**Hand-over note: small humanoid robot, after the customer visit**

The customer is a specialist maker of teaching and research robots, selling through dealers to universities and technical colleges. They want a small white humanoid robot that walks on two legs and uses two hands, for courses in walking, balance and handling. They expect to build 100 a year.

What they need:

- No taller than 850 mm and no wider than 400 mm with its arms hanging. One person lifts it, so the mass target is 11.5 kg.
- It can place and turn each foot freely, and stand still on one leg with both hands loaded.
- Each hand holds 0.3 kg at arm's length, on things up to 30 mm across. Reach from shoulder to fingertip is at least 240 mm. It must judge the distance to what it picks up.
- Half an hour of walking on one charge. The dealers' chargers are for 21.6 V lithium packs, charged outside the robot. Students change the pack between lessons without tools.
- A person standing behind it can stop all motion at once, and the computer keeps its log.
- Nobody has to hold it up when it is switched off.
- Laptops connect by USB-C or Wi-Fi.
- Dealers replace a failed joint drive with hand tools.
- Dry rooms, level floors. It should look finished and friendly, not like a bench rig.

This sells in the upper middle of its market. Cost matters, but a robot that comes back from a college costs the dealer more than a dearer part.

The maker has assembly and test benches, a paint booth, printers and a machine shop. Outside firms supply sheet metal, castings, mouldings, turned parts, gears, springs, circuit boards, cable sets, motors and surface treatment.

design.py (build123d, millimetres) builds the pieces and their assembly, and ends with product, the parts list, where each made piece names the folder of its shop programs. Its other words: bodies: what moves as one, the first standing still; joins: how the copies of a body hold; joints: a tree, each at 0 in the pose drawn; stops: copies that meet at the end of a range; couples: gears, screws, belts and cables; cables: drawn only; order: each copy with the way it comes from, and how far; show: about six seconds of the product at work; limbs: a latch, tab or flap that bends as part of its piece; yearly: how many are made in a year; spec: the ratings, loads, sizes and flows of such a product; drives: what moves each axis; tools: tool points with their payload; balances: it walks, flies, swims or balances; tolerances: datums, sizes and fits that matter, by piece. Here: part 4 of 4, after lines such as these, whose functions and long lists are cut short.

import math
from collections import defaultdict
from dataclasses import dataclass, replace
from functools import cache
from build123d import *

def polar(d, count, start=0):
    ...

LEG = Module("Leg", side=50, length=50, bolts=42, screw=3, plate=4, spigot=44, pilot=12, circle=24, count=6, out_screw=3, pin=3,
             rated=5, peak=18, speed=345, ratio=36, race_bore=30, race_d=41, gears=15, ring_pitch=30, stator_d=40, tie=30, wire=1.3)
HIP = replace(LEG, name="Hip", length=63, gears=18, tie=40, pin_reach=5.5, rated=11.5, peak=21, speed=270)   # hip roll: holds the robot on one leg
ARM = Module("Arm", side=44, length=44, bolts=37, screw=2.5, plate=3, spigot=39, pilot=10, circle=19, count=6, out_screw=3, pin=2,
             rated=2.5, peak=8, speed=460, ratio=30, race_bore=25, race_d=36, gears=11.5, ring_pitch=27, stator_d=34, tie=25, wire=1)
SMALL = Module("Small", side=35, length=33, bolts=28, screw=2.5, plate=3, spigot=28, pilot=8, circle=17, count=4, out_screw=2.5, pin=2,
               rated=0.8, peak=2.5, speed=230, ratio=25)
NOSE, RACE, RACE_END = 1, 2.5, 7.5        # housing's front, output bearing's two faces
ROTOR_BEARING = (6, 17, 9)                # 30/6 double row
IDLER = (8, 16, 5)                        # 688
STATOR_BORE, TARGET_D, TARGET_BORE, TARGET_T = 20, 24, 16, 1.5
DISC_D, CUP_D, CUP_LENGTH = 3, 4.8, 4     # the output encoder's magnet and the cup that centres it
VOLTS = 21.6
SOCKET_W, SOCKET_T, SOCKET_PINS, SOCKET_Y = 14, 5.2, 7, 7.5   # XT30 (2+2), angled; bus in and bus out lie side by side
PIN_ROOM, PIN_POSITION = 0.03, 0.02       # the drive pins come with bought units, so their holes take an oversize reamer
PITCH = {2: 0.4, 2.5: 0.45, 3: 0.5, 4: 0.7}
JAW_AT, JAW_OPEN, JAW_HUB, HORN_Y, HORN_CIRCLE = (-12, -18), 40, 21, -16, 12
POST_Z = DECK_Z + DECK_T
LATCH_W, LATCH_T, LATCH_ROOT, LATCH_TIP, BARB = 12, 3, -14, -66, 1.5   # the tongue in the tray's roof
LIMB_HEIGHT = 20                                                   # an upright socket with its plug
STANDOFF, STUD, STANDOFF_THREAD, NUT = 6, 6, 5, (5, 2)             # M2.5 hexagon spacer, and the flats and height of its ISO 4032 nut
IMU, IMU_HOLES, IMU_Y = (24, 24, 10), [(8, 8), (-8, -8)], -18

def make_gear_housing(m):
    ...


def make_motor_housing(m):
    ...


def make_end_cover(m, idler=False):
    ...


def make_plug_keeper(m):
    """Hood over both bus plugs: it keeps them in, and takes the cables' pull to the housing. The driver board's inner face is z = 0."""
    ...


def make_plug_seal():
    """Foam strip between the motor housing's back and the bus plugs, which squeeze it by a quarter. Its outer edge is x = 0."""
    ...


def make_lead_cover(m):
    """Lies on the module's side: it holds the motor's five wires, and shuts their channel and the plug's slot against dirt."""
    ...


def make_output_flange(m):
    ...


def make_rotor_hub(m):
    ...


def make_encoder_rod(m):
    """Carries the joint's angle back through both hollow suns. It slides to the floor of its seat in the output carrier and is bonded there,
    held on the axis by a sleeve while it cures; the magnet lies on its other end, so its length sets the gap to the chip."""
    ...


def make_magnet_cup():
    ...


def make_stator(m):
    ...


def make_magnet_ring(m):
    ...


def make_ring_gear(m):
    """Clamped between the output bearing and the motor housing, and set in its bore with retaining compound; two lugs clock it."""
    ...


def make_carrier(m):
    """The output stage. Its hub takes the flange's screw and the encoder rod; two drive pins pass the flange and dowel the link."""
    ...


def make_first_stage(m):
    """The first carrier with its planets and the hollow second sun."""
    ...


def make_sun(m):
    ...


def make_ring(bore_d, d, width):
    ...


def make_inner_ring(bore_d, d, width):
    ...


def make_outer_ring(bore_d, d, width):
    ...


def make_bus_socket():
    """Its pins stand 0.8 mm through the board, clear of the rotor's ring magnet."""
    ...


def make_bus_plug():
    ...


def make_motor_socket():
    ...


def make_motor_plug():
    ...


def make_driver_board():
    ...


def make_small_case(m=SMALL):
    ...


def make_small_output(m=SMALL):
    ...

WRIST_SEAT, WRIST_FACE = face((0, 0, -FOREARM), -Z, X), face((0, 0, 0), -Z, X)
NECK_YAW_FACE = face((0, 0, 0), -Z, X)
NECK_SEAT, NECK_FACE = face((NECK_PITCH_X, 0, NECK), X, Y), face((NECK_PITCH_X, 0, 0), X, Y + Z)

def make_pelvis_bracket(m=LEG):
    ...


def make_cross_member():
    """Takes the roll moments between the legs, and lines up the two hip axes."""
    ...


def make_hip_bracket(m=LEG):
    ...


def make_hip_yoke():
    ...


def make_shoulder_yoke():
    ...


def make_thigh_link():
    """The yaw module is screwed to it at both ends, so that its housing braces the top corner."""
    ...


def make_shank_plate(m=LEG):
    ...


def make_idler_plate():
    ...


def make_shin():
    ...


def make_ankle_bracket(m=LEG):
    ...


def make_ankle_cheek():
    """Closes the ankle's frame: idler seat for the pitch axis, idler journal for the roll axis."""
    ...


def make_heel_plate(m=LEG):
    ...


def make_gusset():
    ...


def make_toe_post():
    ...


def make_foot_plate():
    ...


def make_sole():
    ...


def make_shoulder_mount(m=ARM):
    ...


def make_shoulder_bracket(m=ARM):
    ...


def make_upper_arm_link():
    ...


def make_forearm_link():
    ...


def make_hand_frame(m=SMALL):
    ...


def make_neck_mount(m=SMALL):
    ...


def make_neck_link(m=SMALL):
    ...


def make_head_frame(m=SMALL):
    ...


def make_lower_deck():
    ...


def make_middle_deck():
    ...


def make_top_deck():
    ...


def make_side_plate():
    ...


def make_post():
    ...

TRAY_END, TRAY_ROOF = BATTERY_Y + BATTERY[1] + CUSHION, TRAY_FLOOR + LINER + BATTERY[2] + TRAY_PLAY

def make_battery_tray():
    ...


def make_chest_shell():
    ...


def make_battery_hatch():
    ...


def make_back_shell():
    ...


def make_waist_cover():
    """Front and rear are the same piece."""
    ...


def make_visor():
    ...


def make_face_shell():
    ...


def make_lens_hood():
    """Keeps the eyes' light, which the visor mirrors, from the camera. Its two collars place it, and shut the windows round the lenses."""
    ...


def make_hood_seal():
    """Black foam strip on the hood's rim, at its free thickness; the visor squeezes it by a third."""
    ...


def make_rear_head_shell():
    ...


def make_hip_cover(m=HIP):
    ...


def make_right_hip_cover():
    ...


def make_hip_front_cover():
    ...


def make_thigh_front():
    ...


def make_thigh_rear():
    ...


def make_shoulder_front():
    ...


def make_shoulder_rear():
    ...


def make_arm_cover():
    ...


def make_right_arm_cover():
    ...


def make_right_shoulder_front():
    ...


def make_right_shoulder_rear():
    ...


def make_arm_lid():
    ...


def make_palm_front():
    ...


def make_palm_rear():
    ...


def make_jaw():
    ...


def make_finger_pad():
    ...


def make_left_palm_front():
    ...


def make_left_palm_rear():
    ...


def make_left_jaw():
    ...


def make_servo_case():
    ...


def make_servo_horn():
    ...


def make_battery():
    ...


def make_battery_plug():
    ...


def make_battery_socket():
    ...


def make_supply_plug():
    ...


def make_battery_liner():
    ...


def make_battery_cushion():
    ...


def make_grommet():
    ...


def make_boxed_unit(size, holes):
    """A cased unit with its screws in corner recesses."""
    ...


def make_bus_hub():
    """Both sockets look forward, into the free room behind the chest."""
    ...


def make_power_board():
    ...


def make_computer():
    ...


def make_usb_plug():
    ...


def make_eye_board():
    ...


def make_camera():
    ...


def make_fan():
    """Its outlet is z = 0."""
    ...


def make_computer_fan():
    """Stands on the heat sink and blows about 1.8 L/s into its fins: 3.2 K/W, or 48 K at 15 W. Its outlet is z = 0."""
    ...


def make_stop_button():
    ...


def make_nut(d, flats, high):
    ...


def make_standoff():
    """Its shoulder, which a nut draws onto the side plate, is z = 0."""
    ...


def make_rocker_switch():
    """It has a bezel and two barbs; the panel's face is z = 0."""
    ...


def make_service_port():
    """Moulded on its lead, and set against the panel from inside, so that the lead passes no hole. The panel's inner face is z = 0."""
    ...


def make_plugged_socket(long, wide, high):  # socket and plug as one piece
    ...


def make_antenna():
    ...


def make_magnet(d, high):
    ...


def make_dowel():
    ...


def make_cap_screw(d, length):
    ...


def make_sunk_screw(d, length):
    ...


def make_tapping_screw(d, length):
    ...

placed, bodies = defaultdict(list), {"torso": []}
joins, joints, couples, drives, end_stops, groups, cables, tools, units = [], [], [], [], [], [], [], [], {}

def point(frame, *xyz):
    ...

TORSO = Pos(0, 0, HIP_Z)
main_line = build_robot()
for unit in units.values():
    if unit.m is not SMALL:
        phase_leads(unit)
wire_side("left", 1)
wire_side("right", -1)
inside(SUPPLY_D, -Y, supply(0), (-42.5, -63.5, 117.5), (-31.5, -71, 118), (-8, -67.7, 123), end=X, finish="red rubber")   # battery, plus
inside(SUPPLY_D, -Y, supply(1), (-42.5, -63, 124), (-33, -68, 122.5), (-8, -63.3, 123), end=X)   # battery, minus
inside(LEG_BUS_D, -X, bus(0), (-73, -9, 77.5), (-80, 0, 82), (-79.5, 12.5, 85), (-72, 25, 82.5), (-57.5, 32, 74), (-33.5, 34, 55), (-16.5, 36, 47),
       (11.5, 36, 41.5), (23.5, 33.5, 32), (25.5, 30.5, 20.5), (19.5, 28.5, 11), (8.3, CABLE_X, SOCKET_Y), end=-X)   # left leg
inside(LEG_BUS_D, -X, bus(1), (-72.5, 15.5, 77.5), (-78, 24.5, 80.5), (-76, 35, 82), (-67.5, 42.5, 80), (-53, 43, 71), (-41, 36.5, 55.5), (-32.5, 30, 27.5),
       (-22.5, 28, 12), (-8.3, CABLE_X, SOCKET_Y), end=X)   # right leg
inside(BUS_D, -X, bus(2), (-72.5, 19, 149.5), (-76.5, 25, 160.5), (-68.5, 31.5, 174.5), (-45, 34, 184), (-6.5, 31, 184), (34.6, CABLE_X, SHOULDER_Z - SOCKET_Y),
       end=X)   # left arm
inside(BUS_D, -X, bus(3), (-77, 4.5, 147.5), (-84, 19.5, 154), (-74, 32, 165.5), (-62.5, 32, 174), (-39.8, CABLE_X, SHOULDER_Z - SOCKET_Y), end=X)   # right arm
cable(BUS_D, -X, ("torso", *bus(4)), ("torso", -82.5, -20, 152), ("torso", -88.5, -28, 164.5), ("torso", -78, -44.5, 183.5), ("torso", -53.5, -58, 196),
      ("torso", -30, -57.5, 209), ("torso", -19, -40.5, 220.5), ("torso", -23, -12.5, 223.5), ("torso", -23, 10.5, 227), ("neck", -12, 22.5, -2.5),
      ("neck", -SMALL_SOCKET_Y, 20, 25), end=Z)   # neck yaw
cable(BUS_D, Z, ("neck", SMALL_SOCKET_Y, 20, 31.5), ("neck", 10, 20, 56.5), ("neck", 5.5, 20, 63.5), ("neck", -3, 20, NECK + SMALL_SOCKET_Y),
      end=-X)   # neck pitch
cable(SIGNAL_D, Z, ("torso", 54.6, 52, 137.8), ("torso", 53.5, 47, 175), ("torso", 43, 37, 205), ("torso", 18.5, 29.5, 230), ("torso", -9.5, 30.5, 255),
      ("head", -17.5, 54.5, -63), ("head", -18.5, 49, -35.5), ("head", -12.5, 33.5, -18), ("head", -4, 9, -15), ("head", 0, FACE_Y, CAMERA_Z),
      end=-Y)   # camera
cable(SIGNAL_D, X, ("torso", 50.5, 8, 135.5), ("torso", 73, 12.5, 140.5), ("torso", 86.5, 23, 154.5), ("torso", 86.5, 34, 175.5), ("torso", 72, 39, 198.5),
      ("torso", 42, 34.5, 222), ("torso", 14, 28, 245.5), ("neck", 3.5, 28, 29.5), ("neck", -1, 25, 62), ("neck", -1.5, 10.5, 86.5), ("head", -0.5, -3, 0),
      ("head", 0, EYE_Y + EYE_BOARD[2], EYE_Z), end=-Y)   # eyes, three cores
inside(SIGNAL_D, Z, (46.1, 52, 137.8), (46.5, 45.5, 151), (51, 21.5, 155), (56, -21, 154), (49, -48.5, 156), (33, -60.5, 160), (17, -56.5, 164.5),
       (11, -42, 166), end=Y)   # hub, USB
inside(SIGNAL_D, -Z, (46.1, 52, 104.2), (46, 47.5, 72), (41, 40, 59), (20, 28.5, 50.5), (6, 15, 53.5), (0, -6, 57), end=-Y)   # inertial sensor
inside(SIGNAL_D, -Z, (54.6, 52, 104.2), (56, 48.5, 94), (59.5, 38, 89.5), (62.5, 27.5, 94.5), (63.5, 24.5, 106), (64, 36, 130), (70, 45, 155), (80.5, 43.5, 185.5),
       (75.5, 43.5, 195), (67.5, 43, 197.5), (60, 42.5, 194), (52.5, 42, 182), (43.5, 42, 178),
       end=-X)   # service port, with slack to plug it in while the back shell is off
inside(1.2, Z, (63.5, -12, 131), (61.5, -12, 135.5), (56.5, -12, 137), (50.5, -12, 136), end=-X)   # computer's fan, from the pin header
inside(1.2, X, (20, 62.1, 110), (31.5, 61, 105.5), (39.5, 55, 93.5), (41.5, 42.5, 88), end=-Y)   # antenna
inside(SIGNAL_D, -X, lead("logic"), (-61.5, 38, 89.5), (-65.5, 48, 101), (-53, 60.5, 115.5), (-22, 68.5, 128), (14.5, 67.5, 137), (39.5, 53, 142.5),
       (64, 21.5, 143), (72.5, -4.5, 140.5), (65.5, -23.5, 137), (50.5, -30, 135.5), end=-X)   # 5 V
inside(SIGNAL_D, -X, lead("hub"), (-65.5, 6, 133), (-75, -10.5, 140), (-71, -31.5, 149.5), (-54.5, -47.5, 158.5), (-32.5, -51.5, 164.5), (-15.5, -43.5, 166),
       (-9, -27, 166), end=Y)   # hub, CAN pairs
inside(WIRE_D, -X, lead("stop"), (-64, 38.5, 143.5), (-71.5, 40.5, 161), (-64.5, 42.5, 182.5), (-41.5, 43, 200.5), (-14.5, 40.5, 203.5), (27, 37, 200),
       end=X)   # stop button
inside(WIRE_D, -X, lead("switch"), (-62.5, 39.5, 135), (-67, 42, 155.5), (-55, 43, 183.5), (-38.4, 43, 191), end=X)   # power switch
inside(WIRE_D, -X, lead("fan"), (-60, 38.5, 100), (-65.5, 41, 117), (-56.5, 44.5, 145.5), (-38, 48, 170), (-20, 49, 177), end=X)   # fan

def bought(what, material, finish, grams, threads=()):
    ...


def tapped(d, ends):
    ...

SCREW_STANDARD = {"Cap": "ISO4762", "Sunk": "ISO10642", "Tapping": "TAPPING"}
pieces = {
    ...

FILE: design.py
    "Bus plug": bought("XT30 (2+2) angled keyed plug, moulded on its lead, 30 A peak", "PA6", "black plastic", 2),
    "Motor socket": bought("Molex Pico-Lock 2.0 board socket, six ways, 6.5 A lasting", "PA6", "black plastic", 0.3),
    "Motor plug": bought("Molex Pico-Lock 2.0 keyed locking plug, six ways, 6.5 A lasting", "PA6", "black plastic", 0.2),
    "Plug seal": bought("self-adhesive closed-cell foam strip 30x2x1.6", "foam", "black rubber", 0.02),
    "USB plug": bought("angled USB-A plug, moulded on its lead", "PA6", "black plastic", 4),
    "Battery socket": bought("XT60PW-M angled keyed board socket, 60 A peak", "PA6", "yellow plastic", 4),
    "Supply plug": bought("XT60 straight keyed plug, 60 A peak", "PA6", "yellow plastic", 4),
    "Battery plug": bought("XT60 angled keyed plug, 60 A peak", "PA6", "yellow plastic", 4),
    "Battery liner": bought("self-adhesive insulating film 0.5", "PC V0", "black plastic", 2.7),
    "Battery cushion": bought("self-adhesive foam pad 36x60x3", "foam", "black rubber", 1),
    "Hood seal": bought("self-adhesive black foam strip 3x3", "foam", "black rubber", 0.3),
    "Grommet": bought("rubber grommet for a 16 hole in a 3 panel", "rubber", "black rubber", 0.8),
    "Antenna": bought("self-adhesive Wi-Fi antenna 40x12", "FR4", "black plastic", 1),
    "Standoff": bought("hexagon spacer M2.5 x 6, male-female, 5 across flats", "brass", "nickel", 1.1,
                       [*tapped(2.5, [((0, 0, STANDOFF), (0, 0, STANDOFF - STANDOFF_THREAD))]),
                        {"male": True, "d": 2.5, "pitch": PITCH[2.5], "from": [0, 0, 0], "to": [0, 0, -STUD]}]),
    "Hatch magnet": {"bought": "MAGNET 6x3"}, "Standoff nut": {"bought": "ISO4032 M2.5", "finish": "zinc steel"}, "Dowel pin": {"bought": "ISO2338 4x10"},
    **{name: {"bought": f"{SCREW_STANDARD[name.split()[0]]} {name.split()[-1]}", "finish": "zinc steel"} for name in placed if " screw " in name},
}


def copies(name, piece):
    return [place * piece for place in placed[name]]


if __name__ == "__main__":
    assembly = Compound(children=[
        *copies("Leg gear housing", make_gear_housing(LEG)),  # Leg gear housing
        *copies("Leg motor housing", make_motor_housing(LEG)),  # Leg motor housing
        *copies("Leg end cover", make_end_cover(LEG)),  # Leg end cover
        *copies("Leg output flange", make_output_flange(LEG)),  # Leg output flange
        *copies("Leg rotor hub", make_rotor_hub(LEG)),  # Leg rotor hub
        *copies("Leg encoder rod", make_encoder_rod(LEG)),  # Leg encoder rod
        *copies("Leg stator", make_stator(LEG)),  # Leg stator
        *copies("Leg rotor", make_magnet_ring(LEG)),  # Leg rotor
        *copies("Leg ring gear", make_ring_gear(LEG)),  # Leg ring gear
        *copies("Leg planet carrier", make_carrier(LEG)),  # Leg planet carrier
        *copies("Leg first stage", make_first_stage(LEG)),  # Leg first stage
        *copies("Leg sun gear", make_sun(LEG)),  # Leg sun gear
        *copies("Leg output bearing outer ring", make_outer_ring(LEG.race_bore, LEG.race_d, RACE_END - RACE)),  # Leg output bearing outer ring
        *copies("Leg output bearing inner ring", make_inner_ring(LEG.race_bore, LEG.race_d, RACE_END - RACE)),  # Leg output bearing inner ring
        *copies("Leg plug keeper", make_plug_keeper(LEG)),  # Leg plug keeper
        *copies("Leg lead cover", make_lead_cover(LEG)),  # Leg lead cover
        *copies("Arm gear housing", make_gear_housing(ARM)),  # Arm gear housing
        *copies("Arm motor housing", make_motor_housing(ARM)),  # Arm motor housing
        *copies("Arm end cover", make_end_cover(ARM)),  # Arm end cover
        *copies("Arm output flange", make_output_flange(ARM)),  # Arm output flange
        *copies("Arm rotor hub", make_rotor_hub(ARM)),  # Arm rotor hub
        *copies("Arm encoder rod", make_encoder_rod(ARM)),  # Arm encoder rod
        *copies("Arm stator", make_stator(ARM)),  # Arm stator
        *copies("Arm rotor", make_magnet_ring(ARM)),  # Arm rotor
        *copies("Arm ring gear", make_ring_gear(ARM)),  # Arm ring gear
        *copies("Arm planet carrier", make_carrier(ARM)),  # Arm planet carrier
        *copies("Arm first stage", make_first_stage(ARM)),  # Arm first stage
        *copies("Arm sun gear", make_sun(ARM)),  # Arm sun gear
        *copies("Arm output bearing outer ring", make_outer_ring(ARM.race_bore, ARM.race_d, RACE_END - RACE)),  # Arm output bearing outer ring
        *copies("Arm output bearing inner ring", make_inner_ring(ARM.race_bore, ARM.race_d, RACE_END - RACE)),  # Arm output bearing inner ring
        *copies("Arm plug keeper", make_plug_keeper(ARM)),  # Arm plug keeper
        *copies("Arm lead cover", make_lead_cover(ARM)),  # Arm lead cover
        *copies("Hip gear housing", make_gear_housing(HIP)),  # Hip gear housing
        *copies("Hip motor housing", make_motor_housing(HIP)),  # Hip motor housing
        *copies("Hip rotor hub", make_rotor_hub(HIP)),  # Hip rotor hub
        *copies("Hip encoder rod", make_encoder_rod(HIP)),  # Hip encoder rod
        *copies("Hip stator", make_stator(HIP)),  # Hip stator
        *copies("Hip rotor", make_magnet_ring(HIP)),  # Hip rotor
        *copies("Hip ring gear", make_ring_gear(HIP)),  # Hip ring gear
        *copies("Hip planet carrier", make_carrier(HIP)),  # Hip planet carrier
        *copies("Hip first stage", make_first_stage(HIP)),  # Hip first stage
        *copies("Hip sun gear", make_sun(HIP)),  # Hip sun gear
        *copies("Hip lead cover", make_lead_cover(HIP)),  # Hip lead cover
        *copies("Magnet cup", make_magnet_cup()),  # Magnet cup
        *copies("Leg idler cover", make_end_cover(LEG, idler=True)),  # Leg idler cover
        *copies("Pelvis bracket", make_pelvis_bracket()),  # Pelvis bracket
        *copies("Hip bracket", make_hip_bracket()),  # Hip bracket
        *copies("Hip yoke", make_hip_yoke()),  # Hip yoke
        *copies("Thigh link", make_thigh_link()),  # Thigh link
        *copies("Shank plate", make_shank_plate()),  # Shank plate
        *copies("Shank idler plate", make_idler_plate()),  # Shank idler plate
        *copies("Ankle bracket", make_ankle_bracket()),  # Ankle bracket
        *copies("Ankle cheek", make_ankle_cheek()),  # Ankle cheek
        *copies("Heel plate", make_heel_plate()),  # Heel plate
        *copies("Shoulder mount", make_shoulder_mount()),  # Shoulder mount
        *copies("Shoulder bracket", make_shoulder_bracket()),  # Shoulder bracket
        *copies("Shoulder yoke", make_shoulder_yoke()),  # Shoulder yoke
        *copies("Upper arm link", make_upper_arm_link()),  # Upper arm link
        *copies("Forearm link", make_forearm_link()),  # Forearm link
        *copies("Shin", make_shin()),  # Shin
        *copies("Toe post", make_toe_post()),  # Toe post
        *copies("Foot plate", make_foot_plate()),  # Foot plate
        *copies("Hand frame", make_hand_frame()),  # Hand frame
        *copies("Neck mount", make_neck_mount()),  # Neck mount
        *copies("Head frame", make_head_frame()),  # Head frame
        *copies("Lower deck", make_lower_deck()),  # Lower deck
        *copies("Middle deck", make_middle_deck()),  # Middle deck
        *copies("Top deck", make_top_deck()),  # Top deck
        *copies("Side plate", make_side_plate()),  # Side plate
        *copies("Post", make_post()),  # Post
        *copies("Pelvis cross member", make_cross_member()),  # Pelvis cross member
        *copies("Foot gusset", make_gusset()),  # Foot gusset
        *copies("Neck link", make_neck_link()),  # Neck link
        *copies("Chest shell", make_chest_shell()),  # Chest shell
        *copies("Back shell", make_back_shell()),  # Back shell
        *copies("Battery hatch", make_battery_hatch()),  # Battery hatch
        *copies("Face shell", make_face_shell()),  # Face shell
        *copies("Rear head shell", make_rear_head_shell()),  # Rear head shell
        *copies("Left hip cover", make_hip_cover()),  # Left hip cover
        *copies("Right hip cover", make_right_hip_cover()),  # Right hip cover
        *copies("Hip front cover", make_hip_front_cover()),  # Hip front cover
        *copies("Thigh front cover", make_thigh_front()),  # Thigh front cover
        *copies("Thigh rear cover", make_thigh_rear()),  # Thigh rear cover
        *copies("Left shoulder front cover", make_shoulder_front()),  # Left shoulder front cover
        *copies("Left shoulder rear cover", make_shoulder_rear()),  # Left shoulder rear cover
        *copies("Right shoulder front cover", make_right_shoulder_front()),  # Right shoulder front cover
        *copies("Right shoulder rear cover", make_right_shoulder_rear()),  # Right shoulder rear cover
        *copies("Left arm cover", make_arm_cover()),  # Left arm cover
        *copies("Right arm cover", make_right_arm_cover()),  # Right arm cover
        *copies("Arm lid", make_arm_lid()),  # Arm lid
        *copies("Left palm front", make_left_palm_front()),  # Left palm front
        *copies("Left palm rear", make_left_palm_rear()),  # Left palm rear
        *copies("Left jaw", make_left_jaw()),  # Left jaw
        *copies("Right palm front", make_palm_front()),  # Right palm front
        *copies("Right palm rear", make_palm_rear()),  # Right palm rear
        *copies("Right jaw", make_jaw()),  # Right jaw
        *copies("Waist cover", make_waist_cover()),  # Waist cover
        *copies("Battery tray", make_battery_tray()),  # Battery tray
        *copies("Visor", make_visor()),  # Visor
        *copies("Lens hood", make_lens_hood()),  # Lens hood
        *copies("Hood seal", make_hood_seal()),  # Hood seal
        *copies("Sole", make_sole()),  # Sole
        *copies("Finger pad", make_finger_pad()),  # Finger pad
        *copies("Driver board", make_driver_board()),  # Driver board
        *copies("Power board", make_power_board()),  # Power board
        *copies("Eye board", make_eye_board()),  # Eye board
        *copies("Rotor bearing outer ring", make_outer_ring(*ROTOR_BEARING)),  # Rotor bearing outer ring
        *copies("Rotor bearing inner ring", make_inner_ring(*ROTOR_BEARING)),  # Rotor bearing inner ring
        *copies("Idler bearing outer ring", make_outer_ring(*IDLER)),  # Idler bearing outer ring
        *copies("Idler bearing inner ring", make_inner_ring(*IDLER)),  # Idler bearing inner ring
        *copies("Rotor encoder magnet", make_ring(TARGET_BORE, TARGET_D, TARGET_T)),  # Rotor encoder magnet
        *copies("Output encoder magnet", make_magnet(DISC_D, TARGET_T)),  # Output encoder magnet
        *copies("Small actuator case", make_small_case()),  # Small actuator case
        *copies("Small actuator output", make_small_output()),  # Small actuator output
        *copies("Claw servo case", make_servo_case()),  # Claw servo case
        *copies("Claw servo horn", make_servo_horn()),  # Claw servo horn
        *copies("Battery", make_battery()),  # Battery
        *copies("Computer", make_computer()),  # Computer
        *copies("Bus hub", make_bus_hub()),  # Bus hub
        *copies("Inertial sensor", make_boxed_unit(IMU, IMU_HOLES)),  # Inertial sensor
        *copies("Stereo camera", make_camera()),  # Stereo camera
        *copies("Fan", make_fan()),  # Fan
        *copies("Computer fan", make_computer_fan()),  # Computer fan
        *copies("Stop button", make_stop_button()),  # Stop button
        *copies("Stop button nut", make_nut(12, 15, 3)),  # Stop button nut
        *copies("Power switch", make_rocker_switch()),  # Power switch
        *copies("Service port", make_service_port()),  # Service port
        *copies("Limb socket", make_plugged_socket(SOCKET_W, SOCKET_T, LIMB_HEIGHT)),  # Limb socket
        *copies("Bus socket", make_bus_socket()),  # Bus socket
        *copies("Bus plug", make_bus_plug()),  # Bus plug
        *copies("Motor socket", make_motor_socket()),  # Motor socket
        *copies("Motor plug", make_motor_plug()),  # Motor plug
        *copies("Plug seal", make_plug_seal()),  # Plug seal
        *copies("USB plug", make_usb_plug()),  # USB plug
        *copies("Battery socket", make_battery_socket()),  # Battery socket
        *copies("Supply plug", make_supply_plug()),  # Supply plug
        *copies("Battery plug", make_battery_plug()),  # Battery plug
        *copies("Battery liner", make_battery_liner()),  # Battery liner
        *copies("Battery cushion", make_battery_cushion()),  # Battery cushion
        *copies("Grommet", make_grommet()),  # Grommet
        *copies("Antenna", make_antenna()),  # Antenna
        *copies("Hatch magnet", make_magnet(6, 3)),  # Hatch magnet
        *copies("Standoff", make_standoff()),  # Standoff
        *copies("Standoff nut", make_nut(2.5, *NUT)),  # Standoff nut
        *copies("Dowel pin", make_dowel()),  # Dowel pin
        *copies("Cap screw M3x40", make_cap_screw(3, 40)),  # Cap screw M3x40
        *copies("Sunk screw M3x16", make_sunk_screw(3, 16)),  # Sunk screw M3x16
        *copies("Sunk screw M4x16", make_sunk_screw(4, 16)),  # Sunk screw M4x16
        *copies("Cap screw M3x10", make_cap_screw(3, 10)),  # Cap screw M3x10
        *copies("Cap screw M2x4", make_cap_screw(2, 4)),  # Cap screw M2x4
        *copies("Cap screw M3x30", make_cap_screw(3, 30)),  # Cap screw M3x30
        *copies("Sunk screw M3x10", make_sunk_screw(3, 10)),  # Sunk screw M3x10
        *copies("Sunk screw M2.5x10", make_sunk_screw(2.5, 10)),  # Sunk screw M2.5x10
        *copies("Sunk screw M3x12", make_sunk_screw(3, 12)),  # Sunk screw M3x12
        *copies("Cap screw M3x8", make_cap_screw(3, 8)),  # Cap screw M3x8
        *copies("Cap screw M2x6", make_cap_screw(2, 6)),  # Cap screw M2x6
        *copies("Sunk screw M3x8", make_sunk_screw(3, 8)),  # Sunk screw M3x8
        *copies("Cap screw M2.5x25", make_cap_screw(2.5, 25)),  # Cap screw M2.5x25
        *copies("Sunk screw M2.5x8", make_sunk_screw(2.5, 8)),  # Sunk screw M2.5x8
        *copies("Cap screw M2x8", make_cap_screw(2, 8)),  # Cap screw M2x8
        *copies("Cap screw M2.5x6", make_cap_screw(2.5, 6)),  # Cap screw M2.5x6
        *copies("Tapping screw 2.9x9.5", make_tapping_screw(2.9, 9.5)),  # Tapping screw 2.9x9.5
        *copies("Sunk screw M2.5x6", make_sunk_screw(2.5, 6)),  # Sunk screw M2.5x6
        *copies("Tapping screw 2.2x6.5", make_tapping_screw(2.2, 6.5)),  # Tapping screw 2.2x6.5
        *copies("Sunk screw M4x10", make_sunk_screw(4, 10)),  # Sunk screw M4x10
        *copies("Sunk screw M3x6", make_sunk_screw(3, 6)),  # Sunk screw M3x6
    ])

STRIDE = lambda up, down: {f"{up} hip pitch": 42, f"{up} knee": 75, f"{up} ankle pitch": 33, f"{up} hip roll": 6, f"{up} ankle roll": -6,
                           f"{up} thigh yaw": 12, f"{up} shoulder pitch": -25, f"{up} elbow": 20, f"{down} shoulder pitch": 35, f"{down} elbow": 60,
                           **{f"{down} {axis}": 0 for axis in ("hip pitch", "knee", "ankle pitch", "hip roll", "ankle roll", "thigh yaw")},
                           "left shoulder roll": 12, "right shoulder roll": 12}
WAVE = lambda turn: {f"{side} {axis}": angle for side in ("left", "right") for axis, angle in (
    ("shoulder pitch", 85), ("shoulder roll", 35), ("elbow", 75), ("arm yaw", turn), ("wrist", 1.5 * turn), ("claw", JAW_OPEN * (turn > 0)))}
REST = {drive["joint"]: 0 for drive in drives}


def pin_tolerances(plane, m=SMALL):
    """A link on a bought actuator: both pin holes are reamed in the set-up of its seat and pilot bore, and are placed from these."""
    seat, middle = plane.location, m.plate / 2
    return {"general": "ISO 2768-mK", "datums": [point(seat, m.pilot / 2 + 1.5, 0, 0), point(seat, m.pilot / 2, 0, middle)],
            "features": [{"at": point(seat, *p, middle), "size": "H7", "position": PIN_POSITION} for p in polar(m.circle, 2, m.pin_angle)]}


product = {
    "name": "Small white humanoid robot",
    "yearly": 100,
    "pieces": pieces,
    "bodies": bodies,
    "joins": joins,
    "joints": joints,
    "stops": end_stops,
    "limbs": [{"name": "battery latch", "of": "Battery tray-1", "at": point(TORSO, 0, LATCH_ROOT - 2, POST_Z + TRAY_ROOF + LATCH_T / 2),
               "axis": [-1, 0, 0], "range": [0, 3],
               "box": [[-LATCH_W / 2 - 0.5, LATCH_TIP - 1, TRAY_ROOF - 3], [LATCH_W / 2 + 0.5, LATCH_ROOT - 2, TRAY_ROOF + LATCH_T + 1]]}],
    "couples": couples,
    "drives": drives,
    "tools": tools,
    "balances": True,   # it has no brakes, and crouches before it is switched off
    "cables": cables,
    "tolerances": {"Hand frame": pin_tolerances(WRIST_FACE), "Neck mount": pin_tolerances(NECK_YAW_FACE), "Head frame": pin_tolerances(NECK_FACE)},
    "order": groups + main_line,
    "show": [{"move": {**STRIDE("left", "right"), "neck yaw": -9}, "seconds": 1.1},
             {"move": STRIDE("right", "left"), "seconds": 1.3},
             {"move": {**REST, **WAVE(35), "neck yaw": 30, "neck pitch": -12}, "seconds": 1.4},
             {"move": {**WAVE(-15), "neck yaw": -45, "neck pitch": 12}, "seconds": 0.9},
             {"move": {**WAVE(35), "neck yaw": 0, "neck pitch": -10}, "seconds": 0.8},
             {"move": REST, "seconds": 1}],
    "spec": {"grams": 11500, "volts": VOLTS, "run_hours": 0.5},
}
